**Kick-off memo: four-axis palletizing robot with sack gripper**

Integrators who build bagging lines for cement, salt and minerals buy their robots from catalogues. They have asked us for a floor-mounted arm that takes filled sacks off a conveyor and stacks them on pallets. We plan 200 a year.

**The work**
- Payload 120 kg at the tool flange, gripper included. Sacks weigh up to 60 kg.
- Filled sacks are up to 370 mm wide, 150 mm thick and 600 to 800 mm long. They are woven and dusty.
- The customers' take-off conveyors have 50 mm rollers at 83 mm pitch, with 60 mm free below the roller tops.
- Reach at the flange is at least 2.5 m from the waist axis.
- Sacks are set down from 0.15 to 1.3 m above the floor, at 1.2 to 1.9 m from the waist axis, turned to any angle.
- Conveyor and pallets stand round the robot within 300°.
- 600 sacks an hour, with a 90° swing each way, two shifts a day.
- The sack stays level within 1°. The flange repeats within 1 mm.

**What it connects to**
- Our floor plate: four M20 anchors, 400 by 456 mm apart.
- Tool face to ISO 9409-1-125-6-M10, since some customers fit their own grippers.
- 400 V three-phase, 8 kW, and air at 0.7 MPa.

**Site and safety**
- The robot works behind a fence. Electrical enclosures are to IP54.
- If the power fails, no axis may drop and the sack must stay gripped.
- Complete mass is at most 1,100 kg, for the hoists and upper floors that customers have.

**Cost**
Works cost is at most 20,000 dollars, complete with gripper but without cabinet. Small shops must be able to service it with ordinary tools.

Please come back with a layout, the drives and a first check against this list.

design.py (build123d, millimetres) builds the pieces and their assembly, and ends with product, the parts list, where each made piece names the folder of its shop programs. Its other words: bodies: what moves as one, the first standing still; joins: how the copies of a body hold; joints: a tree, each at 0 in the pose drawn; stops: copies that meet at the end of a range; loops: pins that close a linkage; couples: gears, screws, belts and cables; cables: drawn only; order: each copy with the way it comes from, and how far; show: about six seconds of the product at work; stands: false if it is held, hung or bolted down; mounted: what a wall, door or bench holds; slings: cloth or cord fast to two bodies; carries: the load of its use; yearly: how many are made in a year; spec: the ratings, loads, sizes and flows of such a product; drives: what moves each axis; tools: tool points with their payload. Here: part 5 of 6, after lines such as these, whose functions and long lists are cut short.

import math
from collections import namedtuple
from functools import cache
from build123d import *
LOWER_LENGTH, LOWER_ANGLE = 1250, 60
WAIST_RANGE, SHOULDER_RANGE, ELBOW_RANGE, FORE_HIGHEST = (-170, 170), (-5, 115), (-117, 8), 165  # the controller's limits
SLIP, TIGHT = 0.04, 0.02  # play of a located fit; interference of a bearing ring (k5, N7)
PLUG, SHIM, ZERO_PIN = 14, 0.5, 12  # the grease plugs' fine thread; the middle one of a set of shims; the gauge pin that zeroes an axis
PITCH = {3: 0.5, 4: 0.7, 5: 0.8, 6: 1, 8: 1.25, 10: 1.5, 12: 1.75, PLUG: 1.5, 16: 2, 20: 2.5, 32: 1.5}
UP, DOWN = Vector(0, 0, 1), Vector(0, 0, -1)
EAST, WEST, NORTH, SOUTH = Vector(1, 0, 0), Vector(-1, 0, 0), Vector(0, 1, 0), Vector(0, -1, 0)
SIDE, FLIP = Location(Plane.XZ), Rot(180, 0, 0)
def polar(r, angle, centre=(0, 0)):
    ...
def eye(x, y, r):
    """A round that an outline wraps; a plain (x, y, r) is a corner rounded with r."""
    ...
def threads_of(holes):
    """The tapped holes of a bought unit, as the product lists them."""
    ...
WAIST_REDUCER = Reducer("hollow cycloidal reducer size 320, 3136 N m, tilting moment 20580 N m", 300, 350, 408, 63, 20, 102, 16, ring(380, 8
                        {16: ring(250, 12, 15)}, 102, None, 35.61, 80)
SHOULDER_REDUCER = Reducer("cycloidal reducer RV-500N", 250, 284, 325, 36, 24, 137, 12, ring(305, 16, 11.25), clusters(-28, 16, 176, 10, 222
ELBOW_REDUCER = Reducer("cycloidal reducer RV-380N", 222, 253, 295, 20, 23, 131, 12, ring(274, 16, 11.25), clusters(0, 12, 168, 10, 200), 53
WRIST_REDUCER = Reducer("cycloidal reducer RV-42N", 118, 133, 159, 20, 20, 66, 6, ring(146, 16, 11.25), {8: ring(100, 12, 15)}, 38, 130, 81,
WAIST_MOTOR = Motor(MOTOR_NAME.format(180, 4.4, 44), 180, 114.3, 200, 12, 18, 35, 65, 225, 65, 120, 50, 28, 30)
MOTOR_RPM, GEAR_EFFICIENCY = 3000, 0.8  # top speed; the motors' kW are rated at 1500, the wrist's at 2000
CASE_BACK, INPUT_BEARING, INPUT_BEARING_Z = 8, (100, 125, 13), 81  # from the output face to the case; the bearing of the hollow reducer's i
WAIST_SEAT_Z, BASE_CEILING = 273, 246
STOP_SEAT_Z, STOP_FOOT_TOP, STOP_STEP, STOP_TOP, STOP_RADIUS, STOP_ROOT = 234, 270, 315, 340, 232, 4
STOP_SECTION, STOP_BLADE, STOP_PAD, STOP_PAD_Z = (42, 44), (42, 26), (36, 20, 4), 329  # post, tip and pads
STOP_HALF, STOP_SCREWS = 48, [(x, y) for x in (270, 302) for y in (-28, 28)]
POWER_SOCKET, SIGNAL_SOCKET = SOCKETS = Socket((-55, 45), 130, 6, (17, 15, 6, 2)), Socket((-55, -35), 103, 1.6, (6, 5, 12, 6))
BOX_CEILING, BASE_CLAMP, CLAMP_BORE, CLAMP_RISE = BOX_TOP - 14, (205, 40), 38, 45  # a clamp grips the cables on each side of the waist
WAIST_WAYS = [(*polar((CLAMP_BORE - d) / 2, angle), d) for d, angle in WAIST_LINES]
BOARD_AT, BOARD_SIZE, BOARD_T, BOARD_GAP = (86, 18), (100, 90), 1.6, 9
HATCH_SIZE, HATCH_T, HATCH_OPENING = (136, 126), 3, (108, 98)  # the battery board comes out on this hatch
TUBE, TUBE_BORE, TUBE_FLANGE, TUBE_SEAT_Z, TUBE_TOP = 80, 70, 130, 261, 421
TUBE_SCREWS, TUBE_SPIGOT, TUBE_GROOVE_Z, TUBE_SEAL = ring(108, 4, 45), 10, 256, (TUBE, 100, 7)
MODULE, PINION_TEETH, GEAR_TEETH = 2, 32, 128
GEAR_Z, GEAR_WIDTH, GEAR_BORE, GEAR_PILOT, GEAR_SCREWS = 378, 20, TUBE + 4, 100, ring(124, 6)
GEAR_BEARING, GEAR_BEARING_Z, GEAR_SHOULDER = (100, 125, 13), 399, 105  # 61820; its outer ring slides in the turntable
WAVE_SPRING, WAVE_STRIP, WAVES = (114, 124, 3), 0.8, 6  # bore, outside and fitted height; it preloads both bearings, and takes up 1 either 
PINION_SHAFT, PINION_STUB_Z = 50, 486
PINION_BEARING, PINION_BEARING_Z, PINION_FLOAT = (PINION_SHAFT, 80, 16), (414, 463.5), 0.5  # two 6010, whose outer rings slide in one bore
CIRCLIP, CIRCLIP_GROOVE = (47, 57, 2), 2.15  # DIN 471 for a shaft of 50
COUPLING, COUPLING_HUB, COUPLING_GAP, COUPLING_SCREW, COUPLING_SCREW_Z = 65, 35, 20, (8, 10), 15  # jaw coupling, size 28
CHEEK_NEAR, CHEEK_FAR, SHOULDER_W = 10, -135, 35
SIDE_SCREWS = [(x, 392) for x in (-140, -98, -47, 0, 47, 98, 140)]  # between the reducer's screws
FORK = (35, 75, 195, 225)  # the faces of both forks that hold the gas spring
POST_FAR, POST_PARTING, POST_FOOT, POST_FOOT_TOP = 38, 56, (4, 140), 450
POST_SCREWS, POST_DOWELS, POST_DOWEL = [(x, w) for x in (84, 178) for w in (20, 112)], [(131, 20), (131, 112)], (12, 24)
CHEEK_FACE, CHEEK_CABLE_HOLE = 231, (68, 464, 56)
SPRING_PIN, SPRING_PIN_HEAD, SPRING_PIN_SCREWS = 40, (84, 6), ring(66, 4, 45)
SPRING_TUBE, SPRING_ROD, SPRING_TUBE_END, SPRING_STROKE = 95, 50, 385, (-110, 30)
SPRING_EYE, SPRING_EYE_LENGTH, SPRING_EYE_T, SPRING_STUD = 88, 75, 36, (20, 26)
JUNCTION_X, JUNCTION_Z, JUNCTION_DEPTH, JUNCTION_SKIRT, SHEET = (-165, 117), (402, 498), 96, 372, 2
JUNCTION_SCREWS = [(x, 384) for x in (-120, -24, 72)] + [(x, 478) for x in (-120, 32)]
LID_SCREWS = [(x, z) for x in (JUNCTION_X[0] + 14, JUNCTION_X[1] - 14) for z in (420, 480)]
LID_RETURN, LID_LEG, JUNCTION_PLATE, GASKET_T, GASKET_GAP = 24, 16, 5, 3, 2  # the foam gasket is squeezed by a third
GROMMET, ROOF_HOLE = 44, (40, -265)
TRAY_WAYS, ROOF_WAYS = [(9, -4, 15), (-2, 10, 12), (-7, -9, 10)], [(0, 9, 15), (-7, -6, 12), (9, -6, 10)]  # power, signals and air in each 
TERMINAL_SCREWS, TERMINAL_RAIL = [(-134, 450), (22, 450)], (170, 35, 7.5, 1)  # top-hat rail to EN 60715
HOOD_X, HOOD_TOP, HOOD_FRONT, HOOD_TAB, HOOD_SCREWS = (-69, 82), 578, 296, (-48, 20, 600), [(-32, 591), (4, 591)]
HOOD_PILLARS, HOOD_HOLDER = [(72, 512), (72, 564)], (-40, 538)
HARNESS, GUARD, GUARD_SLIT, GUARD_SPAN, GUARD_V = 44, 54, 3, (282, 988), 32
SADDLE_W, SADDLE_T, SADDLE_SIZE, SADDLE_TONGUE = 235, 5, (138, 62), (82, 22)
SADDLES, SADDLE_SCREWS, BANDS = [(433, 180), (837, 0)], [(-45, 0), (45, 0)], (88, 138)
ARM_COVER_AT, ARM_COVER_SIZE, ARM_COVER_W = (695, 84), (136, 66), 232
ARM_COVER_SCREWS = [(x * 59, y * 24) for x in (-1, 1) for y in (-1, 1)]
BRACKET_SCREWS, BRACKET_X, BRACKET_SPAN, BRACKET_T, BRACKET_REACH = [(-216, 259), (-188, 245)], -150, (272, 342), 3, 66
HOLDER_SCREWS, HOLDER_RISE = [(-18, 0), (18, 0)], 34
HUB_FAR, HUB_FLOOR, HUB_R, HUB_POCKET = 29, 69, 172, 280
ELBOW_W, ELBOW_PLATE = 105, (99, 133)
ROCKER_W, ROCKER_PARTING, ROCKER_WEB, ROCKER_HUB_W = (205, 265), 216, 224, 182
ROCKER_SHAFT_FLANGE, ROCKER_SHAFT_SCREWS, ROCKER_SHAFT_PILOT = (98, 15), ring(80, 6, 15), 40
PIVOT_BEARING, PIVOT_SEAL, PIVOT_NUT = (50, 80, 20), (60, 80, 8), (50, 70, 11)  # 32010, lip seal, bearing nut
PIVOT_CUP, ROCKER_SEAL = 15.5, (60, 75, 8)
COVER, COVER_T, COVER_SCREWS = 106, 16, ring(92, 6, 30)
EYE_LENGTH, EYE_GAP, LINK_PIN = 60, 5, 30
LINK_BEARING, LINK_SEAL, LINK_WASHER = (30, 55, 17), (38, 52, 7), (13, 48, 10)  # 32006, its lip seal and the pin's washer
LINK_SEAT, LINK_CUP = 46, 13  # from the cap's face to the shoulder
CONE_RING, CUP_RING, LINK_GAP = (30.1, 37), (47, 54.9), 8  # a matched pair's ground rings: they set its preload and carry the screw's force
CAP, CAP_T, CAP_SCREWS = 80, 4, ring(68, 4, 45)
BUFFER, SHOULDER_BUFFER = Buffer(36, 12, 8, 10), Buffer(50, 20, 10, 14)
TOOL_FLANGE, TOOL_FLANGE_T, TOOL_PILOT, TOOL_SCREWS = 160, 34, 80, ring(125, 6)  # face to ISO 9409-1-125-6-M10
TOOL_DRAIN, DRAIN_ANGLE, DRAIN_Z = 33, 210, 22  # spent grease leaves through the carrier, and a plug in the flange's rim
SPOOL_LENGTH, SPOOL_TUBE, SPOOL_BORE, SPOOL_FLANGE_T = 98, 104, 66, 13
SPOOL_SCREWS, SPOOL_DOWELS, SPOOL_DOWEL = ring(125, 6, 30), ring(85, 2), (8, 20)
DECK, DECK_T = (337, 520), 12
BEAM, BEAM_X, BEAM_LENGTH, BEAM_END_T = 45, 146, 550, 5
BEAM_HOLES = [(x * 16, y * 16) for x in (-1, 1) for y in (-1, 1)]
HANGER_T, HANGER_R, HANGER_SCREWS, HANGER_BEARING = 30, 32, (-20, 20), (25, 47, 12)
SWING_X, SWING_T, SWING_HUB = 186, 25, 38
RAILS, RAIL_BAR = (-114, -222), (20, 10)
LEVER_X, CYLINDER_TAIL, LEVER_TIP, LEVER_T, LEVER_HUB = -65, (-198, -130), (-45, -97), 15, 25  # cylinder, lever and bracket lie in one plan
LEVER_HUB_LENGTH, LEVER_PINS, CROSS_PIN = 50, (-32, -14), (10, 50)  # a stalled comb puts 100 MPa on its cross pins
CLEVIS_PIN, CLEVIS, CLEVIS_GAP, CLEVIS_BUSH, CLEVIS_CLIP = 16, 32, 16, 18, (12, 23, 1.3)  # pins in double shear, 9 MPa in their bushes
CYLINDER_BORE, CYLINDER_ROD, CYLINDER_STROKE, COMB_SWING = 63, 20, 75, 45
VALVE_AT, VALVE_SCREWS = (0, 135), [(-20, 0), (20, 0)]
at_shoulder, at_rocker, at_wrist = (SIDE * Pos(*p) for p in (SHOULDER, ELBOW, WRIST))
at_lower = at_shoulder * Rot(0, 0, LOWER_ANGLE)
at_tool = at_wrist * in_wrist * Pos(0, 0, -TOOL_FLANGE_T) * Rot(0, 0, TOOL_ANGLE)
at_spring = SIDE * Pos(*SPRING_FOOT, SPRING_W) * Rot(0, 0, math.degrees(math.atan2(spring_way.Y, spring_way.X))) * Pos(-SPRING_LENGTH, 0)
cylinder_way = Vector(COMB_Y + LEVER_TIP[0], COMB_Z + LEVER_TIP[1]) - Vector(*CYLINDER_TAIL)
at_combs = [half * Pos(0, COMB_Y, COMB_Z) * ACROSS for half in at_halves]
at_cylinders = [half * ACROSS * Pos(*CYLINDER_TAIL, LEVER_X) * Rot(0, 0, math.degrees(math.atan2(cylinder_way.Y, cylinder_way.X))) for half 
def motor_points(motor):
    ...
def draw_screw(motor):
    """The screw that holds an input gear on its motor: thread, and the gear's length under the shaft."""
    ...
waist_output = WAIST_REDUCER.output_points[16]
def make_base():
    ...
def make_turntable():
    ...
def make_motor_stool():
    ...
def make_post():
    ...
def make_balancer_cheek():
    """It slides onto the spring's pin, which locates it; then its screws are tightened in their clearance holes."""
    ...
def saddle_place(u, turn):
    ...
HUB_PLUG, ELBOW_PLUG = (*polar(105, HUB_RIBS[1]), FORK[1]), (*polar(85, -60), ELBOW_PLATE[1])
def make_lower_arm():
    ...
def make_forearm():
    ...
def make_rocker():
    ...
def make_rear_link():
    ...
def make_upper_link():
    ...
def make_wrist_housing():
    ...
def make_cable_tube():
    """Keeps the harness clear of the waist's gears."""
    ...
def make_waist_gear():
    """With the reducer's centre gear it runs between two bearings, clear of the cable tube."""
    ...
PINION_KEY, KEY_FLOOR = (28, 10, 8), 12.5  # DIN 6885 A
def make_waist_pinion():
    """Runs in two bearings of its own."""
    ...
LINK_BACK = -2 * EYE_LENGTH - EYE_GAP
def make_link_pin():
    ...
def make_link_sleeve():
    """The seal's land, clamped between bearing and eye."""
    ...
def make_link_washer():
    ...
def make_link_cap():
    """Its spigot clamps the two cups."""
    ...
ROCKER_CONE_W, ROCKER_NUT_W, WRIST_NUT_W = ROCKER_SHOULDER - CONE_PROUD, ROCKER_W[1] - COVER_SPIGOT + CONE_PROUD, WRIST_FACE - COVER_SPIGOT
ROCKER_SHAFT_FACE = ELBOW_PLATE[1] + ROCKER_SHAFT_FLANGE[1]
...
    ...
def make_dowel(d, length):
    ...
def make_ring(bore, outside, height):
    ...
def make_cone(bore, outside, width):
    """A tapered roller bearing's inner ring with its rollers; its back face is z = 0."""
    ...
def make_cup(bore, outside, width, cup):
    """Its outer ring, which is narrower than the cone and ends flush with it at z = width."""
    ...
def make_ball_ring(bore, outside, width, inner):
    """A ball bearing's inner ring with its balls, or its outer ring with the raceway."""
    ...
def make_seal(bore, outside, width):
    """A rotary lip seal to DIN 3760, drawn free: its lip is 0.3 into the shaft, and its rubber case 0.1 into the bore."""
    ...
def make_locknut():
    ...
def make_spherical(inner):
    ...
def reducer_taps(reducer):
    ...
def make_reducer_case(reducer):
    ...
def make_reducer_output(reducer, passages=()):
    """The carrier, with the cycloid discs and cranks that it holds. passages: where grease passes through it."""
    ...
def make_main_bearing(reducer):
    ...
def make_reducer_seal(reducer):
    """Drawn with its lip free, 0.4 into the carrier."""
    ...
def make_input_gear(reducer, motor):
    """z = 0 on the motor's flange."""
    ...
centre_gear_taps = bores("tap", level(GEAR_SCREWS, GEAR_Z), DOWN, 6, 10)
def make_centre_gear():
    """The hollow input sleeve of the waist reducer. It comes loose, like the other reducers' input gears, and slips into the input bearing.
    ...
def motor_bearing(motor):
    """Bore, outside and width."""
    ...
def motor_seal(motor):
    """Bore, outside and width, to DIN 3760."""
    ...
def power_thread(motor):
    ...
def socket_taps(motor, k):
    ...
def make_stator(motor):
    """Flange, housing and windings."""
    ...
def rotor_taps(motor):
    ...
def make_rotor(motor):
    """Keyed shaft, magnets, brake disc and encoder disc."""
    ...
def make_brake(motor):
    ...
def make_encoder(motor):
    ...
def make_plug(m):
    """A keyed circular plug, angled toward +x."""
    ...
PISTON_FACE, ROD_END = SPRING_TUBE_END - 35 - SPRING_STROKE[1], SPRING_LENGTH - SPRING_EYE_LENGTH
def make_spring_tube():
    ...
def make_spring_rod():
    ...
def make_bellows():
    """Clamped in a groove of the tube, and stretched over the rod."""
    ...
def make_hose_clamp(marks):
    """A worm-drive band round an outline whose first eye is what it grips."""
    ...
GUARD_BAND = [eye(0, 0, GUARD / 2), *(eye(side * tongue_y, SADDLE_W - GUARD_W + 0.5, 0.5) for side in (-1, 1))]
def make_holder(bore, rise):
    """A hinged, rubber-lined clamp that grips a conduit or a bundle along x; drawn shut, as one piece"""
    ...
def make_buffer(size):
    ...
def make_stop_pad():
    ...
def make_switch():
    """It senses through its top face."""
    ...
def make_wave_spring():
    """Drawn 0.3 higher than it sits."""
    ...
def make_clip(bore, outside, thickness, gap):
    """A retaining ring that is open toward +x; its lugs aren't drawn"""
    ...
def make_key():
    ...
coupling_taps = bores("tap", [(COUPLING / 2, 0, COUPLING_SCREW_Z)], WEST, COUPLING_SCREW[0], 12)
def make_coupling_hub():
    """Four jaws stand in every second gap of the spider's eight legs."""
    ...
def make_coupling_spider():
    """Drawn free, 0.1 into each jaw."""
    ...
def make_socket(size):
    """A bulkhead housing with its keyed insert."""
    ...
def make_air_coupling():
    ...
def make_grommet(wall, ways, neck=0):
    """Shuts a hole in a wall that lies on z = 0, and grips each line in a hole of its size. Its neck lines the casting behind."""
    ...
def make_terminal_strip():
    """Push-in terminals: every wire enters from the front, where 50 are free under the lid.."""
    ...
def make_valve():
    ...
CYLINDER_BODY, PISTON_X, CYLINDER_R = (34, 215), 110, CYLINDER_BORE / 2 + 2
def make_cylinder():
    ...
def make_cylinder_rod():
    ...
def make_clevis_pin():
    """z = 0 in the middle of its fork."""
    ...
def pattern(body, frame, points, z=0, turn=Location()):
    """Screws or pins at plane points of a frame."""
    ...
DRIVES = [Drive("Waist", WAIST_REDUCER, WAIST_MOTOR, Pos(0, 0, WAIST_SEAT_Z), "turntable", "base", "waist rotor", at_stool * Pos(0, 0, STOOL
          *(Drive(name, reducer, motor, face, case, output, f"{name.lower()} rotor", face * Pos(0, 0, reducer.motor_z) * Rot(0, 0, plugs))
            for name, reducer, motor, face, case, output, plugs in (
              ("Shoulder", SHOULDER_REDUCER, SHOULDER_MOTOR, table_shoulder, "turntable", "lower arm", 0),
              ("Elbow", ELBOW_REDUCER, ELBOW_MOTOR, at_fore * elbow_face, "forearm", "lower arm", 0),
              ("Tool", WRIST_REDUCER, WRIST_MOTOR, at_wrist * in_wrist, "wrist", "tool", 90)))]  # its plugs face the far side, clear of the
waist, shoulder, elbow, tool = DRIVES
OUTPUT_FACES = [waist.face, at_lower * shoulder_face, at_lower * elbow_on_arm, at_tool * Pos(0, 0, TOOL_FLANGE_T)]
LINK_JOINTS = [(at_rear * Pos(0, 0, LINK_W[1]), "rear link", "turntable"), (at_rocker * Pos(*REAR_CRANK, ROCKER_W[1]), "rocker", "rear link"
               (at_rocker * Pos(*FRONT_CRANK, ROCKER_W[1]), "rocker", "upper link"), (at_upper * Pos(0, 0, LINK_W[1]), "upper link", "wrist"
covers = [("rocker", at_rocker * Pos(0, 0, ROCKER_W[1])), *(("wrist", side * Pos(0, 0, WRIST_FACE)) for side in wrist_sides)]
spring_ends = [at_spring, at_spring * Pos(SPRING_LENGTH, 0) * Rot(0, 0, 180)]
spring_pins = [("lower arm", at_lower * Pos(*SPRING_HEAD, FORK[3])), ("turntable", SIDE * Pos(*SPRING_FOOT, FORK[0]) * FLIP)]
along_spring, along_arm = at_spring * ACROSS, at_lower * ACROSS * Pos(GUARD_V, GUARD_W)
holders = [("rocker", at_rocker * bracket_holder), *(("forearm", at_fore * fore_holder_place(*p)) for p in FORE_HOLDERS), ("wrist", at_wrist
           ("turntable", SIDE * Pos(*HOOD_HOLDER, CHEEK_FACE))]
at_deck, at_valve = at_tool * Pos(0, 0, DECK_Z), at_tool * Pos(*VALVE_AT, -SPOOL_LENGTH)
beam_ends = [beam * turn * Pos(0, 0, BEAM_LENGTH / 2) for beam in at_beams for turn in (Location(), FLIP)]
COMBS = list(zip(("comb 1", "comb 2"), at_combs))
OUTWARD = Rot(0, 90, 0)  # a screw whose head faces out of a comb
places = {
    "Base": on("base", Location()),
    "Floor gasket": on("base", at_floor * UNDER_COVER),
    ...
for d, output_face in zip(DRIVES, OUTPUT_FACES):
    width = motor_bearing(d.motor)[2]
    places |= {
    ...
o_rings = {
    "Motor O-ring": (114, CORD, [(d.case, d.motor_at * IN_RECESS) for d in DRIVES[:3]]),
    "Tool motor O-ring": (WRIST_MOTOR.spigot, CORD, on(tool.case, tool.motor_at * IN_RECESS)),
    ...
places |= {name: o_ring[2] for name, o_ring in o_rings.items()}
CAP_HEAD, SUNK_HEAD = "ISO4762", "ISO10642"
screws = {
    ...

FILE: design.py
    "Stop screw": (CAP_HEAD, 16, 60, pattern("base", Location(), STOP_SCREWS, STOP_FOOT_TOP)),
    "Tube screw": (SUNK_HEAD, 6, 16, pattern("base", Location(), TUBE_SCREWS, TUBE_SEAT_Z + 10)),
    "Waist output screw": (CAP_HEAD, 16, 50, pattern("base", Location(), waist_output, BASE_CEILING, FLIP)),
    "Gear screw": (SUNK_HEAD, 6, 30, pattern("waist gear", Location(), GEAR_SCREWS, GEAR_Z + GEAR_WIDTH)),
    "Post screw": (CAP_HEAD, 16, 45, pattern("turntable", Location(), [(x, -w) for x, w in POST_SCREWS], POST_FOOT_TOP)),
    "Cheek screw": (CAP_HEAD, 16, 40, pattern("turntable", SIDE, SIDE_SCREWS, CHEEK_FACE - 17)),
    "Tray screw": (CAP_HEAD, 6, 12, pattern("turntable", SIDE, JUNCTION_SCREWS, CHEEK_FACE + SHEET)),
    "Terminal screw": (CAP_HEAD, 4, 10, pattern("turntable", SIDE, TERMINAL_SCREWS, CHEEK_FACE + SHEET + TERMINAL_RAIL[3])),
    "Lid screw": (CAP_HEAD, 4, 8, pattern("turntable", SIDE, LID_SCREWS, LID_FRONT)),
    "Hood screw": (CAP_HEAD, 5, 10, pattern("turntable", SIDE, HOOD_SCREWS, CHEEK_FACE + SHEET) + pattern("turntable", SIDE, HOOD_PILLARS, HOOD_FRONT + SHEET)),
    "Shoulder hub screw": (CAP_HEAD, 16, 55, pattern("lower arm", OUTPUT_FACES[1], SHOULDER_REDUCER.output_points[16], SHOULDER_W - HUB_FLOOR, FLIP)),
    "Shoulder ring screw": (CAP_HEAD, 10, 50, pattern("lower arm", OUTPUT_FACES[1], SHOULDER_REDUCER.output_points[10], SHOULDER_W - HUB_FLOOR, FLIP)),
    "Elbow hub screw": (CAP_HEAD, 12, 45, pattern("lower arm", OUTPUT_FACES[2], ELBOW_REDUCER.output_points[12], ELBOW_W - ELBOW_PLATE[1], FLIP)),
    "Elbow ring screw": (CAP_HEAD, 10, 40, pattern("lower arm", OUTPUT_FACES[2], ELBOW_REDUCER.output_points[10], ELBOW_W - ELBOW_PLATE[1], FLIP)),
    "Tool output screw": (CAP_HEAD, 8, 30, pattern("tool", at_tool, WRIST_REDUCER.output_points[8], TOOL_HEAD_Z, FLIP)),
    "Rocker shaft screw": (CAP_HEAD, 10, 30, pattern("lower arm", at_lower * Pos(LOWER_LENGTH, 0), ROCKER_SHAFT_SCREWS, ROCKER_SHAFT_FACE)),
    "Arm cover screw": (CAP_HEAD, 4, 8, pattern("lower arm", at_lower * Pos(*ARM_COVER_AT), ARM_COVER_SCREWS, ARM_COVER_W + SHEET)),
    "Saddle screw": (SUNK_HEAD, 5, 12, [s for p in SADDLES for s in pattern("lower arm", at_lower * saddle_place(*p), SADDLE_SCREWS, SADDLE_T)]),
    "Spring pin screw": (SUNK_HEAD, 6, 16, [s for body, pin in spring_pins for s in pattern(body, pin, SPRING_PIN_SCREWS, SPRING_PIN_HEAD[1])]),
    "Bracket screw": (CAP_HEAD, 6, 12, pattern("rocker", at_rocker, BRACKET_SCREWS, ROCKER_W[1] + BRACKET_T)),
    "Holder screw": (CAP_HEAD, 6, 16, [s for body, place in holders for s in pattern(body, place, HOLDER_SCREWS, 6)]),
    "Cover screw": (CAP_HEAD, 5, 20, [s for body, place in covers for s in pattern(body, place, COVER_SCREWS, COVER_T - 6)]),
    "Link pin screw": (CAP_HEAD, 12, 35, [(pin, j * Pos(0, 0, LINK_BACK - LINK_WASHER[2]) * FLIP) for j, _, pin in LINK_JOINTS]),

    "Cap screw": (SUNK_HEAD, 4, 12, [s for j, housing, _ in LINK_JOINTS for s in pattern(housing, j, CAP_SCREWS, CAP_T)]),
    "Tool screw": (CAP_HEAD, 10, 25, pattern("tool", at_tool, TOOL_SCREWS, -SPOOL_FLANGE_T, FLIP)),
    "Spool screw": (CAP_HEAD, 10, 25, pattern("tool", at_tool, SPOOL_SCREWS, SPOOL_FLANGE_T - SPOOL_LENGTH)),
    "Hanger screw": (CAP_HEAD, 8, 70, pattern("tool", at_deck, DECK_HANGER_SCREWS, DECK_T)),
    "Tail screw": (CAP_HEAD, 6, 25, pattern("tool", at_deck, DECK_TAIL_SCREWS, DECK_T)),
    "Valve screw": (CAP_HEAD, 4, 40, pattern("tool", at_valve, VALVE_SCREWS, 30)),
    "Beam end screw": (CAP_HEAD, 5, 16, [s for end in beam_ends for s in pattern("tool", end, BEAM_HOLES, BEAM_END_T)]),
    "Tine screw": (CAP_HEAD, 6, 20, [(body, comb * Pos(LEG_IN, y, z) * OUTWARD) for body, comb in COMBS for y in RAILS for z in TINE_PLACES]),
    "Rail screw": (CAP_HEAD, 6, 30, [(body, comb * Pos(LEG_IN + 22, y, side * SWING_X) * OUTWARD) for body, comb in COMBS for y in RAILS for side in (1, -1)]),
}
for d, case_length, motor_length in zip(DRIVES, (45, 45, 45, 30), (220, 35, 35, 25)):
    screws[f"{d.name} case screw"] = CAP_HEAD, d.reducer.case_m, case_length, pattern(d.case, d.face, d.reducer.case_points, d.reducer.flange_z, FLIP)
    screws[f"{d.name} motor screw"] = CAP_HEAD, d.motor.m, motor_length, pattern(d.case, d.motor_at, motor_points(d.motor), d.motor.flange_t)
for d in DRIVES[1:]:
    m, stem = draw_screw(d.motor)
    screws[f"{d.name} draw screw"] = CAP_HEAD, m, stem + 15, pattern(d.rotor, d.motor_at, [(0, 0)], -d.motor.shaft_length - stem, FLIP)
places |= {name: screw[3] for name, screw in screws.items()}


def copies(name, piece):
    return [place * piece for _, place in places[name]]


def sealed(name):
    return copies(name, make_o_ring(*o_rings[name][:2]))


def screwed(name):
    standard, m, length, _ = screws[name]
    return copies(name, (make_screw if standard == CAP_HEAD else make_sunk_screw)(m, length))


if __name__ == "__main__":
    assembly = Compound(children=[
        *copies("Base", make_base()),  # Base
        *copies("Floor gasket", make_floor_gasket()),  # Floor gasket
        *copies("Base floor", make_base_floor()),  # Base floor
        *copies("Panel gasket", make_panel_gasket()),  # Panel gasket
        *copies("Connector plate", make_connector_plate()),  # Connector plate
        *copies("Hatch gasket", make_hatch_gasket()),  # Hatch gasket
        *copies("Battery hatch", make_battery_hatch()),  # Battery hatch
        *copies("Socket", make_socket(POWER_SOCKET)),  # Socket
        *copies("Signal socket", make_socket(SIGNAL_SOCKET)),  # Signal socket
        *copies("Air coupling", make_air_coupling()),  # Air coupling
        *copies("Coupling nut", make_nut(12, 18, 6)),  # Coupling nut
        *copies("Standoff", make_ring(3, 4.2, HATCH_T + BOARD_GAP)),  # Standoff
        *copies("Battery board", make_battery_board()),  # Battery board
        *copies("Earth stud", make_earth_stud()),  # Earth stud
        *copies("Earth lug", make_earth_lug()),  # Earth lug
        *copies("Earth nut", make_nut(5, 8, 4.7)),  # Earth nut
        *copies("Cable clamp", make_holder(CLAMP_BORE, CLAMP_RISE)),  # Cable clamp
        *copies("Clamp angle", make_clamp_angle()),  # Clamp angle
        *copies("Waist stop", make_waist_stop()),  # Waist stop
        *copies("Stop pad", make_stop_pad()),  # Stop pad
        *copies("Shoulder buffer", make_buffer(SHOULDER_BUFFER)),  # Shoulder buffer
        *copies("Buffer", make_buffer(BUFFER)),  # Buffer
        *copies("Limit switch", make_switch()),  # Limit switch
        *copies("Cable tube", make_cable_tube()),  # Cable tube
        *copies("Waist centre gear", make_centre_gear()),  # Waist centre gear
        *copies("Waist gear", make_waist_gear()),  # Waist gear
        *copies("Waist input bearing", make_ring(*INPUT_BEARING)),  # Waist input bearing
        *copies("Gear bearing inner", make_ball_ring(*GEAR_BEARING, True)),  # Gear bearing inner
        *copies("Gear bearing outer", make_ball_ring(*GEAR_BEARING, False)),  # Gear bearing outer
        *copies("Wave spring", make_wave_spring()),  # Wave spring
        *copies("Turntable", make_turntable()),  # Turntable
        *copies("Tube seal", make_seal(*TUBE_SEAL)),  # Tube seal
        *copies("Tube gasket", make_tube_gasket()),  # Tube gasket
        *copies("Tube lid", make_tube_lid()),  # Tube lid
        *copies("Tube grommet", make_grommet(JUNCTION_PLATE, WAIST_WAYS)),  # Tube grommet
        *copies("Motor stool", make_motor_stool()),  # Motor stool
        *copies("Waist pinion", make_waist_pinion()),  # Waist pinion
        *copies("Pinion bearing inner", make_ball_ring(*PINION_BEARING, True)),  # Pinion bearing inner
        *copies("Pinion bearing outer", make_ball_ring(*PINION_BEARING, False)),  # Pinion bearing outer
        *copies("Pinion circlip", make_clip(*CIRCLIP, 4)),  # Pinion circlip
        *copies("Pinion key", make_key()),  # Pinion key
        *copies("Coupling hub", make_coupling_hub()),  # Coupling hub
        *copies("Coupling spider", make_coupling_spider()),  # Coupling spider
        *copies("Coupling screw", make_set_screw(*COUPLING_SCREW)),  # Coupling screw
        *copies("Post", make_post()),  # Post
        *copies("Balancer cheek", make_balancer_cheek()),  # Balancer cheek
        *copies("Post dowel", make_dowel(*POST_DOWEL)),  # Post dowel
        *copies("Junction tray", make_junction_tray()),  # Junction tray
        *copies("Tray nut", make_clinch_nut(4)),  # Tray nut
        *copies("Junction lid", make_junction_lid()),  # Junction lid
        *copies("Junction roof", make_junction_roof()),  # Junction roof
        *copies("Junction floor", make_junction_floor()),  # Junction floor
        *copies("Lid gasket", make_lid_gasket()),  # Lid gasket
        *copies("Tray grommet", make_grommet(SHEET, TRAY_WAYS, CHEEK_FACE - FORK[2])),  # Tray grommet
        *copies("Roof grommet", make_grommet(JUNCTION_PLATE, ROOF_WAYS)),  # Roof grommet
        *copies("Hood pillar", make_pillar()),  # Hood pillar
        *copies("Terminal strip", make_terminal_strip()),  # Terminal strip
        *copies("Harness hood", make_harness_hood()),  # Harness hood
        *copies("Lower arm", make_lower_arm()),  # Lower arm
        *copies("Arm cover", make_arm_cover()),  # Arm cover
        *copies("Saddle", make_saddle()),  # Saddle
        *copies("Harness guard", make_harness_guard()),  # Harness guard
        *copies("Guard clamp", make_hose_clamp(GUARD_BAND)),  # Guard clamp
        *copies("Grease plug", make_grease_plug()),  # Grease plug
        *copies("Spring tube", make_spring_tube()),  # Spring tube
        *copies("Spring rod", make_spring_rod()),  # Spring rod
        *copies("Bellows", make_bellows()),  # Bellows
        *copies("Bellows clamp", make_hose_clamp([eye(0, 0, SPRING_TUBE / 2 + 1.5)])),  # Bellows clamp
        *copies("Spring eye", make_spring_eye()),  # Spring eye
        *copies("Spherical outer", make_spherical(False)),  # Spherical outer
        *copies("Spherical inner", make_spherical(True)),  # Spherical inner
        *copies("Spring spacer", make_spring_spacer()),  # Spring spacer
        *copies("Spring pin", make_spring_pin()),  # Spring pin
        *copies("Forearm", make_forearm()),  # Forearm
        *copies("Rocker", make_rocker()),  # Rocker
        *copies("Rocker shaft", make_rocker_shaft()),  # Rocker shaft
        *copies("Rocker seal", make_seal(*ROCKER_SEAL)),  # Rocker seal
        *copies("Inner spacer", make_inner_spacer()),  # Inner spacer
        *copies("Spacer shim", make_ring(PIVOT_BEARING[0] + 0.1, 62, SHIM)),  # Spacer shim
        *copies("Outer spacer", make_outer_spacer()),  # Outer spacer
        *copies("Rocker bracket", make_rocker_bracket()),  # Rocker bracket
        *copies("Bracket nut", make_clinch_nut(6)),  # Bracket nut
        *copies("Harness holder", make_holder(HARNESS, HOLDER_RISE)),  # Harness holder
        *copies("Pivot cone", make_cone(*PIVOT_BEARING)),  # Pivot cone
        *copies("Pivot cup", make_cup(*PIVOT_BEARING, PIVOT_CUP)),  # Pivot cup
        *copies("Locknut", make_locknut()),  # Locknut
        *copies("Pivot cover", make_pivot_cover()),  # Pivot cover
        *copies("Cover shim", make_cover_shim()),  # Cover shim
        *copies("Rear link", make_rear_link()),  # Rear link
        *copies("Upper link", make_upper_link()),  # Upper link
        *copies("Link cone", make_cone(*LINK_BEARING)),  # Link cone
        *copies("Link cup", make_cup(*LINK_BEARING, LINK_CUP)),  # Link cup
        *copies("Cone ring", make_ring(*CONE_RING, LINK_GAP)),  # Cone ring
        *copies("Cup ring", make_ring(*CUP_RING, LINK_GAP)),  # Cup ring
        *copies("Link pin", make_link_pin()),  # Link pin
        *copies("Link sleeve", make_link_sleeve()),  # Link sleeve
        *copies("Link washer", make_link_washer()),  # Link washer
        *copies("Link seal", make_seal(*LINK_SEAL)),  # Link seal
        *copies("Link cap", make_link_cap()),  # Link cap
        *copies("Cap shim", make_cap_shim()),  # Cap shim
        *copies("Grease nipple", make_nipple()),  # Grease nipple
        *copies("Wrist housing", make_wrist_housing()),  # Wrist housing
        *copies("Wrist shaft", make_wrist_shaft()),  # Wrist shaft
        *copies("Wrist sleeve", make_wrist_sleeve()),  # Wrist sleeve
        *copies("Wrist seal", make_seal(*PIVOT_SEAL)),  # Wrist seal
        *copies("Tool flange", make_tool_flange()),  # Tool flange
        *copies("Tool dowel", make_dowel(10, 20)),  # Tool dowel
        *copies("Spool", make_spool()),  # Spool
        *copies("Spool dowel", make_dowel(*SPOOL_DOWEL)),  # Spool dowel
        *copies("Deck", make_deck()),  # Deck
        *copies("Valve", make_valve()),  # Valve
        *copies("Beam", make_beam()),  # Beam
        *copies("Beam end", make_beam_end()),  # Beam end
        *copies("Hanger", make_hanger()),  # Hanger
        *copies("Comb bearing outer", make_ball_ring(*HANGER_BEARING, False)),  # Comb bearing outer
        *copies("Comb bearing inner", make_ball_ring(*HANGER_BEARING, True)),  # Comb bearing inner
        *copies("Comb collar", make_comb_collar()),  # Comb collar
        *copies("Comb shaft", make_comb_shaft()),  # Comb shaft
        *copies("Comb lever", make_comb_lever()),  # Comb lever
        *copies("Swing arm", make_swing_arm()),  # Swing arm
        *copies("Cross pin", make_dowel(*CROSS_PIN)),  # Cross pin
        *copies("Rail", make_rail()),  # Rail
        *copies("Tine", make_tine()),  # Tine
        *copies("Cylinder bracket", make_cylinder_bracket()),  # Cylinder bracket
        *copies("Air cylinder", make_cylinder()),  # Air cylinder
        *copies("Cylinder rod", make_cylinder_rod()),  # Cylinder rod
        *copies("Clevis bush", make_ring(CLEVIS_PIN, CLEVIS_BUSH + 2 * TIGHT, LEVER_T)),  # Clevis bush
        *copies("Clevis pin", make_clevis_pin()),  # Clevis pin
        *copies("Clevis clip", make_clip(*CLEVIS_CLIP, 10.4)),  # Clevis clip
        *copies("Power plug", make_plug(power_thread(waist.motor))),  # Power plug
        *copies("Tool power plug", make_plug(power_thread(tool.motor))),  # Tool power plug
        *copies("Encoder plug", make_plug(12)),  # Encoder plug
        *copies("Waist reducer case", make_reducer_case(waist.reducer)),  # Waist reducer case
        *copies("Waist reducer output", make_reducer_output(waist.reducer)),  # Waist reducer output
        *copies("Waist main bearing", make_main_bearing(waist.reducer)),  # Waist main bearing
        *copies("Waist reducer seal", make_reducer_seal(waist.reducer)),  # Waist reducer seal
        *copies("Waist stator", make_stator(waist.motor)),  # Waist stator
        *copies("Waist rotor", make_rotor(waist.motor)),  # Waist rotor
        *copies("Waist rotor bearing", make_ring(*motor_bearing(waist.motor))),  # Waist rotor bearing
        *copies("Waist shaft seal", make_seal(*motor_seal(waist.motor))),  # Waist shaft seal
        *copies("Waist brake", make_brake(waist.motor)),  # Waist brake
        *copies("Waist encoder", make_encoder(waist.motor)),  # Waist encoder
        *copies("Shoulder reducer case", make_reducer_case(shoulder.reducer)),  # Shoulder reducer case
        *copies("Shoulder reducer output", make_reducer_output(shoulder.reducer, [(HUB_PLUG[0], -HUB_PLUG[1])])),  # Shoulder reducer output
        *copies("Shoulder main bearing", make_main_bearing(shoulder.reducer)),  # Shoulder main bearing
        *copies("Shoulder reducer seal", make_reducer_seal(shoulder.reducer)),  # Shoulder reducer seal
        *copies("Shoulder stator", make_stator(shoulder.motor)),  # Shoulder stator
        *copies("Shoulder rotor", make_rotor(shoulder.motor)),  # Shoulder rotor
        *copies("Shoulder rotor bearing", make_ring(*motor_bearing(shoulder.motor))),  # Shoulder rotor bearing
        *copies("Shoulder shaft seal", make_seal(*motor_seal(shoulder.motor))),  # Shoulder shaft seal
        *copies("Shoulder brake", make_brake(shoulder.motor)),  # Shoulder brake
        *copies("Shoulder encoder", make_encoder(shoulder.motor)),  # Shoulder encoder
        *copies("Shoulder input gear", make_input_gear(shoulder.reducer, shoulder.motor)),  # Shoulder input gear
        *copies("Elbow reducer case", make_reducer_case(elbow.reducer)),  # Elbow reducer case
        *copies("Elbow reducer output", make_reducer_output(elbow.reducer, [(ELBOW_PLUG[0], -ELBOW_PLUG[1])])),  # Elbow reducer output
        *copies("Elbow main bearing", make_main_bearing(elbow.reducer)),  # Elbow main bearing
        *copies("Elbow reducer seal", make_reducer_seal(elbow.reducer)),  # Elbow reducer seal
        *copies("Elbow stator", make_stator(elbow.motor)),  # Elbow stator
        *copies("Elbow rotor", make_rotor(elbow.motor)),  # Elbow rotor
        *copies("Elbow rotor bearing", make_ring(*motor_bearing(elbow.motor))),  # Elbow rotor bearing
        *copies("Elbow shaft seal", make_seal(*motor_seal(elbow.motor))),  # Elbow shaft seal
        *copies("Elbow brake", make_brake(elbow.motor)),  # Elbow brake
        *copies("Elbow encoder", make_encoder(elbow.motor)),  # Elbow encoder
        *copies("Elbow input gear", make_input_gear(elbow.reducer, elbow.motor)),  # Elbow input gear
        *copies("Tool reducer case", make_reducer_case(tool.reducer)),  # Tool reducer case
        *copies("Tool reducer output", make_reducer_output(tool.reducer, [polar(TOOL_DRAIN, DRAIN_ANGLE)])),  # Tool reducer output
        *copies("Tool main bearing", make_main_bearing(tool.reducer)),  # Tool main bearing
        *copies("Tool reducer seal", make_reducer_seal(tool.reducer)),  # Tool reducer seal
        *copies("Tool stator", make_stator(tool.motor)),  # Tool stator
        *copies("Tool rotor", make_rotor(tool.motor)),  # Tool rotor
        *copies("Tool rotor bearing", make_ring(*motor_bearing(tool.motor))),  # Tool rotor bearing
        *copies("Tool shaft seal", make_seal(*motor_seal(tool.motor))),  # Tool shaft seal
        *copies("Tool brake", make_brake(tool.motor)),  # Tool brake
        *copies("Tool encoder", make_encoder(tool.motor)),  # Tool encoder
        *copies("Tool input gear", make_input_gear(tool.reducer, tool.motor)),  # Tool input gear
        *sealed("Motor O-ring"),  # Motor O-ring
        *sealed("Tool motor O-ring"),  # Tool motor O-ring
        *sealed("Stool O-ring"),  # Stool O-ring
        *sealed("Carrier O-ring"),  # Carrier O-ring
        *sealed("Waist case O-ring"),  # Waist case O-ring
        *sealed("Shoulder case O-ring"),  # Shoulder case O-ring
        *sealed("Elbow case O-ring"),  # Elbow case O-ring
        *sealed("Tool case O-ring"),  # Tool case O-ring
        *sealed("Tube O-ring"),  # Tube O-ring
        *sealed("Cover O-ring"),  # Cover O-ring
        *sealed("Cap O-ring"),  # Cap O-ring
        *screwed("Floor screw"),  # Floor screw
        *screwed("Hatch screw"),  # Hatch screw
        *screwed("Tube lid screw"),  # Tube lid screw
        *screwed("Switch screw"),  # Switch screw
        *screwed("Panel screw"),  # Panel screw
        *screwed("Socket screw"),  # Socket screw
        *screwed("Earth screw"),  # Earth screw
        *screwed("Clamp screw"),  # Clamp screw
        *screwed("Angle screw"),  # Angle screw
        *screwed("Board screw"),  # Board screw
        *screwed("Stop screw"),  # Stop screw
        *screwed("Tube screw"),  # Tube screw
        *screwed("Waist output screw"),  # Waist output screw
        *screwed("Gear screw"),  # Gear screw
        *screwed("Post screw"),  # Post screw
        *screwed("Cheek screw"),  # Cheek screw
        *screwed("Tray screw"),  # Tray screw
        *screwed("Terminal screw"),  # Terminal screw
        *screwed("Lid screw"),  # Lid screw
        *screwed("Hood screw"),  # Hood screw
        *screwed("Shoulder hub screw"),  # Shoulder hub screw
        *screwed("Shoulder ring screw"),  # Shoulder ring screw
        *screwed("Elbow hub screw"),  # Elbow hub screw
        *screwed("Elbow ring screw"),  # Elbow ring screw
        *screwed("Tool output screw"),  # Tool output screw
        *screwed("Rocker shaft screw"),  # Rocker shaft screw
        *screwed("Arm cover screw"),  # Arm cover screw
        *screwed("Saddle screw"),  # Saddle screw
        *screwed("Spring pin screw"),  # Spring pin screw
        *screwed("Bracket screw"),  # Bracket screw
        *screwed("Holder screw"),  # Holder screw
        *screwed("Cover screw"),  # Cover screw
        *screwed("Link pin screw"),  # Link pin screw
        *screwed("Cap screw"),  # Cap screw
        *screwed("Tool screw"),  # Tool screw
        *screwed("Spool screw"),  # Spool screw
        *screwed("Hanger screw"),  # Hanger screw
        *screwed("Tail screw"),  # Tail screw
        *screwed("Valve screw"),  # Valve screw
        *screwed("Beam end screw"),  # Beam end screw
        *screwed("Tine screw"),  # Tine screw
        *screwed("Rail screw"),  # Rail screw
        *screwed("Waist case screw"),  # Waist case screw
        *screwed("Waist motor screw"),  # Waist motor screw
        *screwed("Shoulder case screw"),  # Shoulder case screw
        *screwed("Shoulder motor screw"),  # Shoulder motor screw
        *screwed("Shoulder draw screw"),  # Shoulder draw screw
        *screwed("Elbow case screw"),  # Elbow case screw
        *screwed("Elbow motor screw"),  # Elbow motor screw
        *screwed("Elbow draw screw"),  # Elbow draw screw
        *screwed("Tool case screw"),  # Tool case screw
        *screwed("Tool motor screw"),  # Tool motor screw
        *screwed("Tool draw screw"),  # Tool draw screw
    ])


# ================================================================ the product
def named(name, *numbers):
    return [f"{name}-{k}" for k in numbers or range(1, len(places[name]) + 1)]


def all_of(*names):
    return [copy for name in names for copy in named(name)]


def place_of(copy):
    name, _, k = copy.rpartition("-")
    return places[name][int(k) - 1][1]


def heading(frame, way=UP):
    return (frame * Pos(way)).position - frame.position


def spot(frame, *point):
    return (frame * Pos(*point)).position


YELLOW, BLACK, DARK, WHITE, RED = "#f7cf5a paint", "#1c1c1e paint", "#4a4e55 paint", "#e6e6e0 paint", "#d8453c paint"
IRON, CAST_ALUMINIUM, ALUMINIUM, MILD, STAINLESS = "ductile iron", "aluminium A356", "aluminium 6061-T6", "mild steel S235", "stainless steel 304"
C45, ALLOY, CASE_STEEL = "steel C45", "alloy steel 42CrMo4", "case-hardening steel 16MnCr5"
# The iron is EN-GJS-500-7, the A356 is heat-treated to T6, and the 42CrMo4 is bought quenched and tempered to 30 HRC
MADE = [
    (IRON, YELLOW, ["Base", "Turntable", "Post", "Balancer cheek", "Lower arm", "Rocker", "Rear link"]),
    (CAST_ALUMINIUM, YELLOW, ["Motor stool", "Forearm", "Upper link", "Wrist housing"]),
    (CASE_STEEL, "steel", ["Waist gear", "Waist pinion"]),
    (ALLOY, "blackened steel", ["Link pin", "Link washer", "Rocker shaft", "Wrist shaft"]),
    ("structural steel S355", "blackened steel", ["Waist stop"]),
    (ALLOY, YELLOW, ["Spring pin"]),
    (C45, "blackened steel", ["Cable tube", "Link sleeve", "Wrist sleeve", "Inner spacer", "Outer spacer", "Spring spacer", "Spring eye", "Tool flange"]),
    (C45, DARK, ["Link cap"]),
    (C45, YELLOW, ["Pivot cover"]),
    (MILD, BLACK, ["Connector plate", "Junction tray", "Junction roof", "Junction floor", "Junction lid", "Harness hood", "Arm cover", "Saddle"]),
    (MILD, BLACK, ["Battery hatch", "Base floor", "Tube lid"]),
    (MILD, DARK, ["Rocker bracket"]),
    (MILD, RED, ["Swing arm"]),
    (MILD, "zinc steel", ["Comb lever", "Clamp angle"]),
    (ALUMINIUM, WHITE, ["Spool", "Deck", "Cylinder bracket", "Beam end"]),
    (ALUMINIUM, "aluminium", ["Hanger", "Comb collar"]),
    ("aluminium 6063-T6", "aluminium", ["Beam"]),
    (STAINLESS, "stainless steel", ["Rail", "Tine", "Cap shim", "Cover shim"]),
    (ALLOY, "chrome", ["Comb shaft"]),
    ("PVC", "#2a2a2d plastic", ["Harness guard"]),
    ("foam", "black rubber", ["Lid gasket", "Panel gasket", "Hatch gasket", "Floor gasket", "Tube gasket"]),  # closed-cell EPDM
    ("FR4", "green", ["Battery board"]),
]
pieces = {name: {"folder": name.lower().replace(" ", "_"), "material": material, "finish": finish} for material, finish, names in MADE for name in names}


def bought(title, finish, material, grams=None, threads=None):
    return {"bought": title, "finish": finish, "material": material, **({"grams": round(grams)} if grams else {}), **({"threads": threads} if threads else {})}


def stud(d, start, end, pitch=None):
    return {"male": True, "d": d, "pitch": pitch or PITCH[d], "from": (0, 0, start), "to": (0, 0, end)}


def bearing(title, grams):
    return bought(title, "steel", "bearing steel 100Cr6", grams / 2)


def seal(sizes):
    return bought("rotary lip seal DIN 3760 {}x{}x{}".format(*sizes), "black rubber", "rubber NBR")


GAS_SPRING = f"nitrogen gas spring {SPRING_TUBE} x {SPRING_STROKE[1] - SPRING_STROKE[0]} stroke, 11 kN rising to 13.5 kN"
AIR_CYLINDER = (f"air cylinder {CYLINDER_BORE} bore x {CYLINDER_STROKE} stroke, 1 MPa, with adjustable cushioning at both ends, rear and rod clevis, "
                "push-in elbows and two reed switches")
LINK_PAIR = "tapered roller bearings 32006, matched back to back with inner and outer spacer ring, 30 x 55 x 42"
JAW_COUPLING = f"backlash-free jaw coupling size 28, 160 N m, both hubs bored {WAIST_MOTOR.shaft} with keyway"
pieces |= {name: {"bought": f"{standard} M{m}x{length}", "finish": "blackened steel"} for name, (standard, m, length, _) in screws.items()}
pieces |= {name: {"bought": f"ORING {bore:g}x{cord:g}", "finish": "black rubber", "material": "rubber NBR"} for name, (bore, cord, _) in o_rings.items()}
for name in ("Shoulder hub screw", "Shoulder ring screw", "Elbow hub screw", "Elbow ring screw", "Waist case screw", "Tool case screw", "Spring pin screw",
             "Cover screw"):
    pieces[name]["finish"] = "#d9a93a paint"  # sprayed over with the arm
pieces |= {
    "Socket": bought("heavy-duty connector 24B, keyed bulkhead housing with 12 poles and earth, 690 V 70 A", "#8d9094 paint", "aluminium A380", 420),
    "Signal socket": bought("heavy-duty connector 16B, keyed bulkhead housing with 72 poles and earth, 250 V 10 A", "#8d9094 paint", "aluminium A380", 260),
    "Air coupling": bought("bulkhead air coupling M12, 1 MPa", "nickel", "brass C360", 35, [stud(12, 0, -12)]),
    "Coupling nut": {"bought": "ISO4035 M12"},
    "Earth stud": {"bought": "STUD M5x12"}, "Earth nut": {"bought": "ISO4032 M5"}, "Tray nut": {"bought": "CLINCH M4"}, "Bracket nut": {"bought": "CLINCH M6"},
    "Earth lug": bought("toothed ring terminal M5, 6 mm2", "tin", "copper"),
    "Standoff": {"bought": f"STANDOFF M3x{HATCH_T + BOARD_GAP}"},
    **{name: bought(f"solid polyurethane buffer {size.d} x {size.height}, 95 Shore A, on a steel plate with M{size.m} stud", "black rubber", "TPU", grams,
                    [stud(size.m, 0, -size.stud)]) for name, size, grams in (("Buffer", BUFFER, 30), ("Shoulder buffer", SHOULDER_BUFFER, 80))},
    "Stop pad": bought("polyurethane bumper pad {} x {} x {}, 95 Shore A".format(*STOP_PAD), "black rubber", "TPU"),
    "Limit switch": bought("inductive safety switch 24 V 20 mA, two channels, 8 range, with moulded lead", "black plastic", "PBT-GF30", 60),
    "Wave spring": {**bought("wave spring {1} x {0}, 6 free, 400 N at {2}".format(*WAVE_SPRING), "blackened steel", "spring steel"), "flexible": True},
    "Pinion circlip": {**bought(f"circlip DIN 471 {PINION_SHAFT} x {CIRCLIP[2]}", "blackened steel", "spring steel"), "flexible": True},
    "Pinion key": bought("parallel key DIN 6885 A {1} x {2} x {0}".format(*PINION_KEY), "steel", C45),
    "Coupling hub": bought(JAW_COUPLING, "steel", C45, None, threads_of(coupling_taps)), "Coupling spider": bought(JAW_COUPLING, "#c0281e plastic", "TPU"),
    "Coupling screw": {"bought": "ISO4026 M{}x{}".format(*COUPLING_SCREW), "finish": "blackened steel"},
    "Post dowel": {"bought": "ISO2338 {}x{}".format(*POST_DOWEL)}, "Spool dowel": {"bought": "ISO2338 {}x{}".format(*SPOOL_DOWEL)},
    "Tool dowel": {"bought": "ISO2338 10x20"},
    "Cross pin": bought("grooved pin ISO 8740 {} x {}".format(*CROSS_PIN), "steel", "free-cutting steel 11SMnPb30"),  # its ridges aren't drawn
    "Grease plug": bought(f"taper plug DIN 906 M{PLUG} x 1.5", "#d9a93a paint", "free-cutting steel 11SMnPb30", None, [stud(PLUG, 0, -8)]),
    "Grease nipple": bought("grease nipple DIN 71412 M6", "zinc steel", MILD, 4, [stud(6, 0, -4)]),
    "Spacer shim": bought(f"shim ring DIN 988 50 x 62 x {SHIM}", "steel", "spring steel"),
    "Hood pillar": bought(f"hexagon pillar M5 x {PILLAR_LENGTH}, male and female", "zinc steel", "free-cutting steel 11SMnPb30", None,
                          [stud(5, 0, -8), *threads_of(pillar_taps)]),
    "Locknut": bought("prevailing-torque bearing nut M50 x 1.5, 70 x 11", "steel", C45, 140, [{**stud(50, 0, PIVOT_NUT[2], 1.5), "male": False}]),
    # Balls and rollers are drawn as one with their inner rings
    **dict.fromkeys(("Gear bearing inner", "Gear bearing outer"), bearing("ball bearing 61820, 100 x 125 x 13", 310)),
    "Waist input bearing": bought(WAIST_REDUCER.name, "steel", "bearing steel 100Cr6", 310),
    **dict.fromkeys(("Pinion bearing inner", "Pinion bearing outer"), bearing("ball bearing 6010-2RS C3, 50 x 80 x 16", 260)),
    **dict.fromkeys(("Comb bearing inner", "Comb bearing outer"), bearing("ball bearing 6005-2RS, 25 x 47 x 12", 80)),
    **dict.fromkeys(("Pivot cone", "Pivot cup"), bearing("tapered roller bearing 32010, 50 x 80 x 20", 380)),
    **{name: bought(LINK_PAIR, "steel", "bearing steel 100Cr6", grams) for name, grams in (("Link cone", 85), ("Link cup", 85), ("Cone ring", 23), ("Cup ring", 40))},
    **dict.fromkeys(("Spherical inner", "Spherical outer"), bearing("maintenance-free spherical plain bearing GE 40 UK", 320)),
    "Tube seal": seal(TUBE_SEAL), "Rocker seal": seal(ROCKER_SEAL), "Link seal": seal(LINK_SEAL), "Wrist seal": seal(PIVOT_SEAL),

    "Spring tube": bought(GAS_SPRING, BLACK, ALLOY, 11000, [stud(20, SPRING_EYE_LENGTH, SPRING_EYE_LENGTH - SPRING_STUD[1])]),
    "Spring rod": bought(GAS_SPRING, "chrome", ALLOY, 4500, [stud(20, ROD_END, ROD_END + SPRING_STUD[1])]),
    "Bellows": {**bought("rubber bellows 95 / 50", "black rubber", "rubber CR"), "flexible": True},
    "Bellows clamp": {**bought("worm-drive hose clamp 90-110", "stainless steel", STAINLESS), "flexible": True},
    "Guard clamp": bought("worm-drive hose clamp 50-70", "stainless steel", STAINLESS),
    "Harness holder": bought(f"rubber-lined conduit clamp {HARNESS}", "black plastic", "PA6"),
    "Cable clamp": bought(f"rubber-lined cable clamp {CLAMP_BORE}", "black plastic", "PA6"),
    "Tray grommet": bought(f"long-necked three-way cable grommet, IP54, for a {GROMMET} hole in {SHEET} sheet", "black rubber", "rubber CR"),
    "Roof grommet": bought(f"three-way cable grommet, IP54, for a {GROMMET} hole in {JUNCTION_PLATE} plate", "black rubber", "rubber CR"),
    "Tube grommet": bought(f"seven-way cable grommet, IP54, for a {GROMMET} hole in {JUNCTION_PLATE} plate", "black rubber", "rubber CR"),
    "Terminal strip": bought("front-entry push-in terminals on a 35 rail: 9 of 800 V 41 A with earth, a partition, 16 double-deck for 32 signals", "grey plastic",
                             "PA6 V0", 340),
    "Valve": bought("5/2 double-solenoid valve, 24 V 3 W, with inlet check valve, exhaust throttles, twin outlets and sensor inputs", "#d5d7d8 paint",
                    "aluminium A380", 320),
    "Air cylinder": bought(AIR_CYLINDER, "aluminium", ALUMINIUM, 1300), "Cylinder rod": bought(AIR_CYLINDER, "chrome", STAINLESS, 800),
    "Clevis bush": bought(f"PTFE-lined wrapped bush ISO 3547 {CLEVIS_PIN} x {CLEVIS_BUSH} x {LEVER_T}", "bronze", "phosphor bronze"),
    "Clevis pin": bought(f"hardened clevis pin {CLEVIS_PIN} x {CLEVIS} with head and groove", "zinc steel", C45),
    "Clevis clip": {"bought": f"DIN6799 {CLEVIS_CLIP[0]}"},
    "Power plug": bought("keyed angled motor and brake plug size 1.5, 630 V 75 A", "#26272a paint", "zinc", 420, [stud(power_thread(waist.motor), 0, -8)]),
    "Tool power plug": bought("keyed angled motor and brake plug size 1, 630 V 30 A", "#26272a paint", "zinc", 130, [stud(power_thread(tool.motor), 0, -8)]),
    "Encoder plug": bought("keyed angled encoder plug M12", "#26272a paint", "zinc", 40, [stud(12, 0, -8)]),
}
pieces["Rocker shaft"]["threads"] = [stud(50, ROCKER_NUT_W + 12, ROCKER_NUT_W - 2, 1.5)]
pieces["Wrist shaft"]["threads"] = [stud(50, WRIST_NUT_W + 12, WRIST_NUT_W - 2, 1.5)]
for d in DRIVES:
    r, m = d.reducer, d.motor
    pieces |= {
        f"{d.name} reducer case": bought(r.name, YELLOW, ALLOY, 250 * r.kg),
        f"{d.name} reducer output": bought(r.name, "steel", ALLOY, 690 * r.kg, threads_of(reducer_taps(r))),
        f"{d.name} main bearing": bought(r.name, "steel", "bearing steel 100Cr6"),
        f"{d.name} reducer seal": bought(r.name, "black rubber", "rubber NBR"),
        "Waist centre gear" if d is waist else f"{d.name} input gear": bought(r.name, "steel", CASE_STEEL, None,
                                                                              threads_of(centre_gear_taps) if d is waist else None),
        f"{d.name} stator": bought(m.name, BLACK, "electrical steel M400-50A", 560 * m.kg),
        f"{d.name} rotor": bought(m.name, "steel", C45, 250 * m.kg, threads_of(rotor_taps(m))),
        f"{d.name} rotor bearing": bought(m.name, "steel", "bearing steel 100Cr6", 12 * m.kg),
        f"{d.name} shaft seal": bought(m.name, "black rubber", "rubber NBR"),
        f"{d.name} brake": bought(m.name, BLACK, MILD, 140 * m.kg, threads_of(socket_taps(m, 0))),
        f"{d.name} encoder": bought(m.name, BLACK, "aluminium A380", 26 * m.kg, threads_of(socket_taps(m, 1))),
    }

bodies = {}
for name, sitting in places.items():
    for k, (body, _) in enumerate(sitting, 1):
        bodies.setdefault(body, []).append(f"{name}-{k}")

# Every screw, stud and plug but the earth's is set in thread locker, which also seals the holes that open into grease; not listed as glue
# Dowels (m6 in H7) and self-clinching parts are drawn at their nominal size
joins = [[a, b, "press"] for a, b in [
    *zip(named("Earth stud"), ("Connector plate-1", "Junction tray-1", "Junction lid-1")),
    *((nut, "Junction tray-1") for nut in named("Tray nut")), *((nut, "Rocker bracket-1") for nut in named("Bracket nut")),
    *((standoff, "Battery hatch-1") for standoff in named("Standoff")),
    ("Gear bearing inner-1", "Waist gear-1"), ("Tube seal-1", "Turntable-1"),
    *((inner, "Waist pinion-1") for inner in named("Pinion bearing inner")), ("Rocker seal-1", "Rocker-1"),
    ("Pivot cone-1", "Rocker shaft-1"), ("Pivot cone-4", "Wrist shaft-1"),
    *((dowel, "Turntable-1") for dowel in named("Post dowel")), ("Tool dowel-1", "Tool flange-1"), *((dowel, "Deck-1") for dowel in named("Spool dowel")),
    *zip(named("Spherical outer"), named("Spring eye")), *((s, "Wrist housing-1") for s in named("Wrist seal")),
    *zip(named("Link seal"), ("Rear link-1", "Rocker-1", "Rocker-1", "Upper link-1")),
    *zip(named("Comb bearing outer"), named("Hanger")),
    *zip(named("Cross pin"), named("Comb shaft", 1, 1, 1, 1, 2, 2, 2, 2)),
    *zip(named("Cross pin"), ("Swing arm-2", "Comb lever-1", "Comb lever-1", "Swing arm-1", "Swing arm-4", "Comb lever-2", "Comb lever-2", "Swing arm-3")),
    *zip(named("Clevis bush"), all_of("Cylinder bracket", "Comb lever")),
]]
joins += [[ring, shaft, "glue"] for ring, shaft in zip(named("Comb bearing inner"), named("Comb shaft", 1, 1, 2, 2))]  # retaining compound
joins += [[plate, "Junction tray-1", "weld"] for plate in all_of("Junction roof", "Junction floor")] + [["Roof grommet-1", "Junction roof-1", "snap"]]
joins += [[pad, "Waist stop-1", "glue"] for pad in named("Stop pad")] + [["Tube grommet-1", "Tube lid-1", "snap"]]
joins += [["Bellows clamp-1", "Bellows-1", "clamp"], *([band, "Harness guard-1", "clamp"] for band in named("Guard clamp")),
          *([band, saddle, "clamp"] for band, saddle in zip(named("Guard clamp"), named("Saddle", 1, 1, 2, 2)))]


def hinge(name, fixed, moves, frame, **more):
    return {"name": name, "type": "hinge", "on": fixed, "moves": moves, "at": frame.position, "axis": heading(frame), **more}


def pin(a, b, frame):
    return {"between": [a, b], "at": frame.position, "axis": heading(frame)}


# Shoulder and elbow count forward and down: the lower arm leans from 35 back to 85 forward, and the arms open from 25 to 150.
# The controller also limits the two together, to a forearm between 15 above and 110 below the horizontal; listed with "after"
# Just past each end of the three ranges a buffer meets iron. Past the limit that the two share, the switch on the forearm cuts the drives.
joints = [
    hinge("waist", "base", "turntable", waist.face, range=WAIST_RANGE),
    hinge("shoulder", "turntable", "lower arm", at_shoulder * Pos(0, 0, SHOULDER_W), range=SHOULDER_RANGE, after={"elbow": -34}),
    hinge("elbow", "lower arm", "forearm", at_rocker * Pos(0, 0, ELBOW_W), range=ELBOW_RANGE, after={"shoulder": 75}),
    hinge("wrist pivot", "forearm", "wrist", at_wrist),
    hinge("tool", "wrist", "tool", tool.face, range=[-360, 360]),
    hinge("rocker pivot", "lower arm", "rocker", at_rocker * Pos(0, 0, ROCKER_GAP[0])),
    hinge("post pivot", "turntable", "rear link", LINK_JOINTS[0][0] * Pos(0, 0, -EYE_LENGTH / 2)),
    hinge("upper link pivot", "rocker", "upper link", LINK_JOINTS[2][0] * Pos(0, 0, -EYE_LENGTH / 2)),
    hinge("spring pivot", "lower arm", "spring tube", at_spring),
    {"name": "spring stroke", "type": "slide", "on": "spring tube", "moves": "spring rod", "at": spot(along_spring, 0, 0, SPRING_TUBE_END),
     "axis": heading(along_spring), "range": SPRING_STROKE},
    hinge("waist gear", "turntable", "waist gear", Pos(0, 0, GEAR_Z)),
    *(hinge(d.rotor, d.case, d.rotor, d.motor_at) for d in DRIVES),
]
loops = [pin("rear link", "rocker", LINK_JOINTS[1][0] * Pos(0, 0, -EYE_LENGTH / 2)), pin("upper link", "wrist", LINK_JOINTS[3][0] * Pos(0, 0, -EYE_LENGTH / 2)),
         pin("spring rod", "turntable", spring_ends[1])]
for k, comb, cylinder in zip((1, 2), at_combs, at_cylinders):
    joints += [hinge(f"comb {k}", "tool", f"comb {k}", comb, range=[0, COMB_SWING]), hinge(f"cylinder pivot {k}", "tool", f"cylinder {k}", cylinder),
               {"name": f"cylinder stroke {k}", "type": "slide", "on": f"cylinder {k}", "moves": f"rod {k}", "at": spot(cylinder, CYLINDER_BODY[1], 0, 0),
                "axis": heading(cylinder, EAST), "range": [0, CYLINDER_STROKE]}]
    loops.append(pin(f"rod {k}", f"comb {k}", cylinder * Pos(cylinder_way.length, 0)))

WAIST_STAGE = GEAR_TEETH / PINION_TEETH
couples = [{"follows": "waist gear", "drive": "waist", "ratio": -WAIST_REDUCER.ratio, "between": ["Waist centre gear-1", "Waist reducer output-1"],
            "unit": True},
           {"follows": "waist rotor", "drive": "waist gear", "ratio": -WAIST_STAGE, "between": ["Waist pinion-1", "Waist gear-1"]},
           *({"follows": d.rotor, "drive": d.name.lower(), "ratio": way * d.reducer.ratio, "between": [f"{d.name} input gear-1", f"{d.name} reducer output-1"],
              "unit": True}
             for d, way in ((shoulder, -1), (elbow, 1), (tool, 1)))]

# Rated and peak torque: what the motor gives through its gearing, or the reducer's own rating if that is less.
# It is charged no higher: its push tilts the shoulder's main bearing with 4200 N m, the waist's peak torque with 6700, and the bearing is rated 11000.
drives = []
for d, ratio, rating in zip(DRIVES, (WAIST_STAGE * WAIST_REDUCER.ratio, *(d.reducer.ratio for d in DRIVES[1:])), (3136, 4900, 3724, 412)):
    rated = min(round(d.motor.torque * ratio * GEAR_EFFICIENCY), rating)
    drives.append({"joint": d.name.lower(), "by": [f"{d.name} stator-1", f"{d.name} rotor-1"], "rated": rated, "peak": 2.5 * rated,
                   "speed": int(6 * MOTOR_RPM / ratio), "brake": True})
drives += [{"joint": f"comb {k}", "by": [f"Air cylinder-{k}", f"Cylinder rod-{k}"], "rated": 150, "peak": 205, "speed": 150}
           for k in (1, 2)]  # pulling at 0.7 MPa, with the lever at its shortest and its longest


# ---------------------------------------------------------------- order of assembly
def put(what, way=None, travel=None):
    step = {"put": named(what) if what in list(places) else [what] if isinstance(what, str) else what}
    return {**step, "from": way, "travel": travel} if way else step


def drive_in(name, *numbers, extra=10):
    """Screws of one pattern, from the side of their heads."""
    chosen = named(name, *numbers)
    return put(chosen, heading(place_of(chosen[0])), screws[name][2] + extra)


def drive_in_spool(name):
    """Each screw is fed in between the spool's flanges."""
    return [{"put": [copy], "path": [27 * heading(place), 60 * Vector((place.position - at_tool.position).X,
                                                                      (place.position - at_tool.position).Y).normalized()]}
            for copy, (_, place) in zip(named(name), places[name])]


def screw_on(name, *numbers):
    """Plugs, buffers, holders and the like, each along its own axis."""
    return [put([copy], heading(place_of(copy)), 20) for copy in named(name, *numbers)]


def group(name, *steps):
    return {"group": name, "steps": list(steps)}


def reducer_parts(d):
    return all_of(*(f"{d.name} {part}" for part in ("reducer case", "reducer output", "main bearing", "reducer seal")))


def sealed_reducer(d):
    return group(f"{d.name.lower()} reducer", put(reducer_parts(d)), put(f"{d.name} case O-ring", heading(d.face), d.reducer.length))


def with_shim(name, shim, o_ring, k):
    """A cap or cover takes its shim, and the O-ring that keeps it on, and then goes into its bore."""
    out, title = heading(place_of(f"{name}-{k}")), f"{name.lower()} {k}"
    return [group(title, put(named(name, k)), put(named(shim, k), -out, 25), put(named(o_ring, k), -out, 20)), put(f"@{title}", out, 30)]


def cover_steps(k):
    return [*with_shim("Pivot cover", "Cover shim", "Cover O-ring", k), drive_in("Cover screw", *range(6 * k - 5, 6 * k + 1))]


def holder_steps(*numbers):
    return [step for k in numbers for step in (*screw_on("Harness holder", k), drive_in("Holder screw", 2 * k - 1, 2 * k))]


def motor_parts(d):
    return all_of(*(f"{d.name} {part}" for part in ("stator", "rotor", "rotor bearing", "shaft seal", "brake", "encoder")))
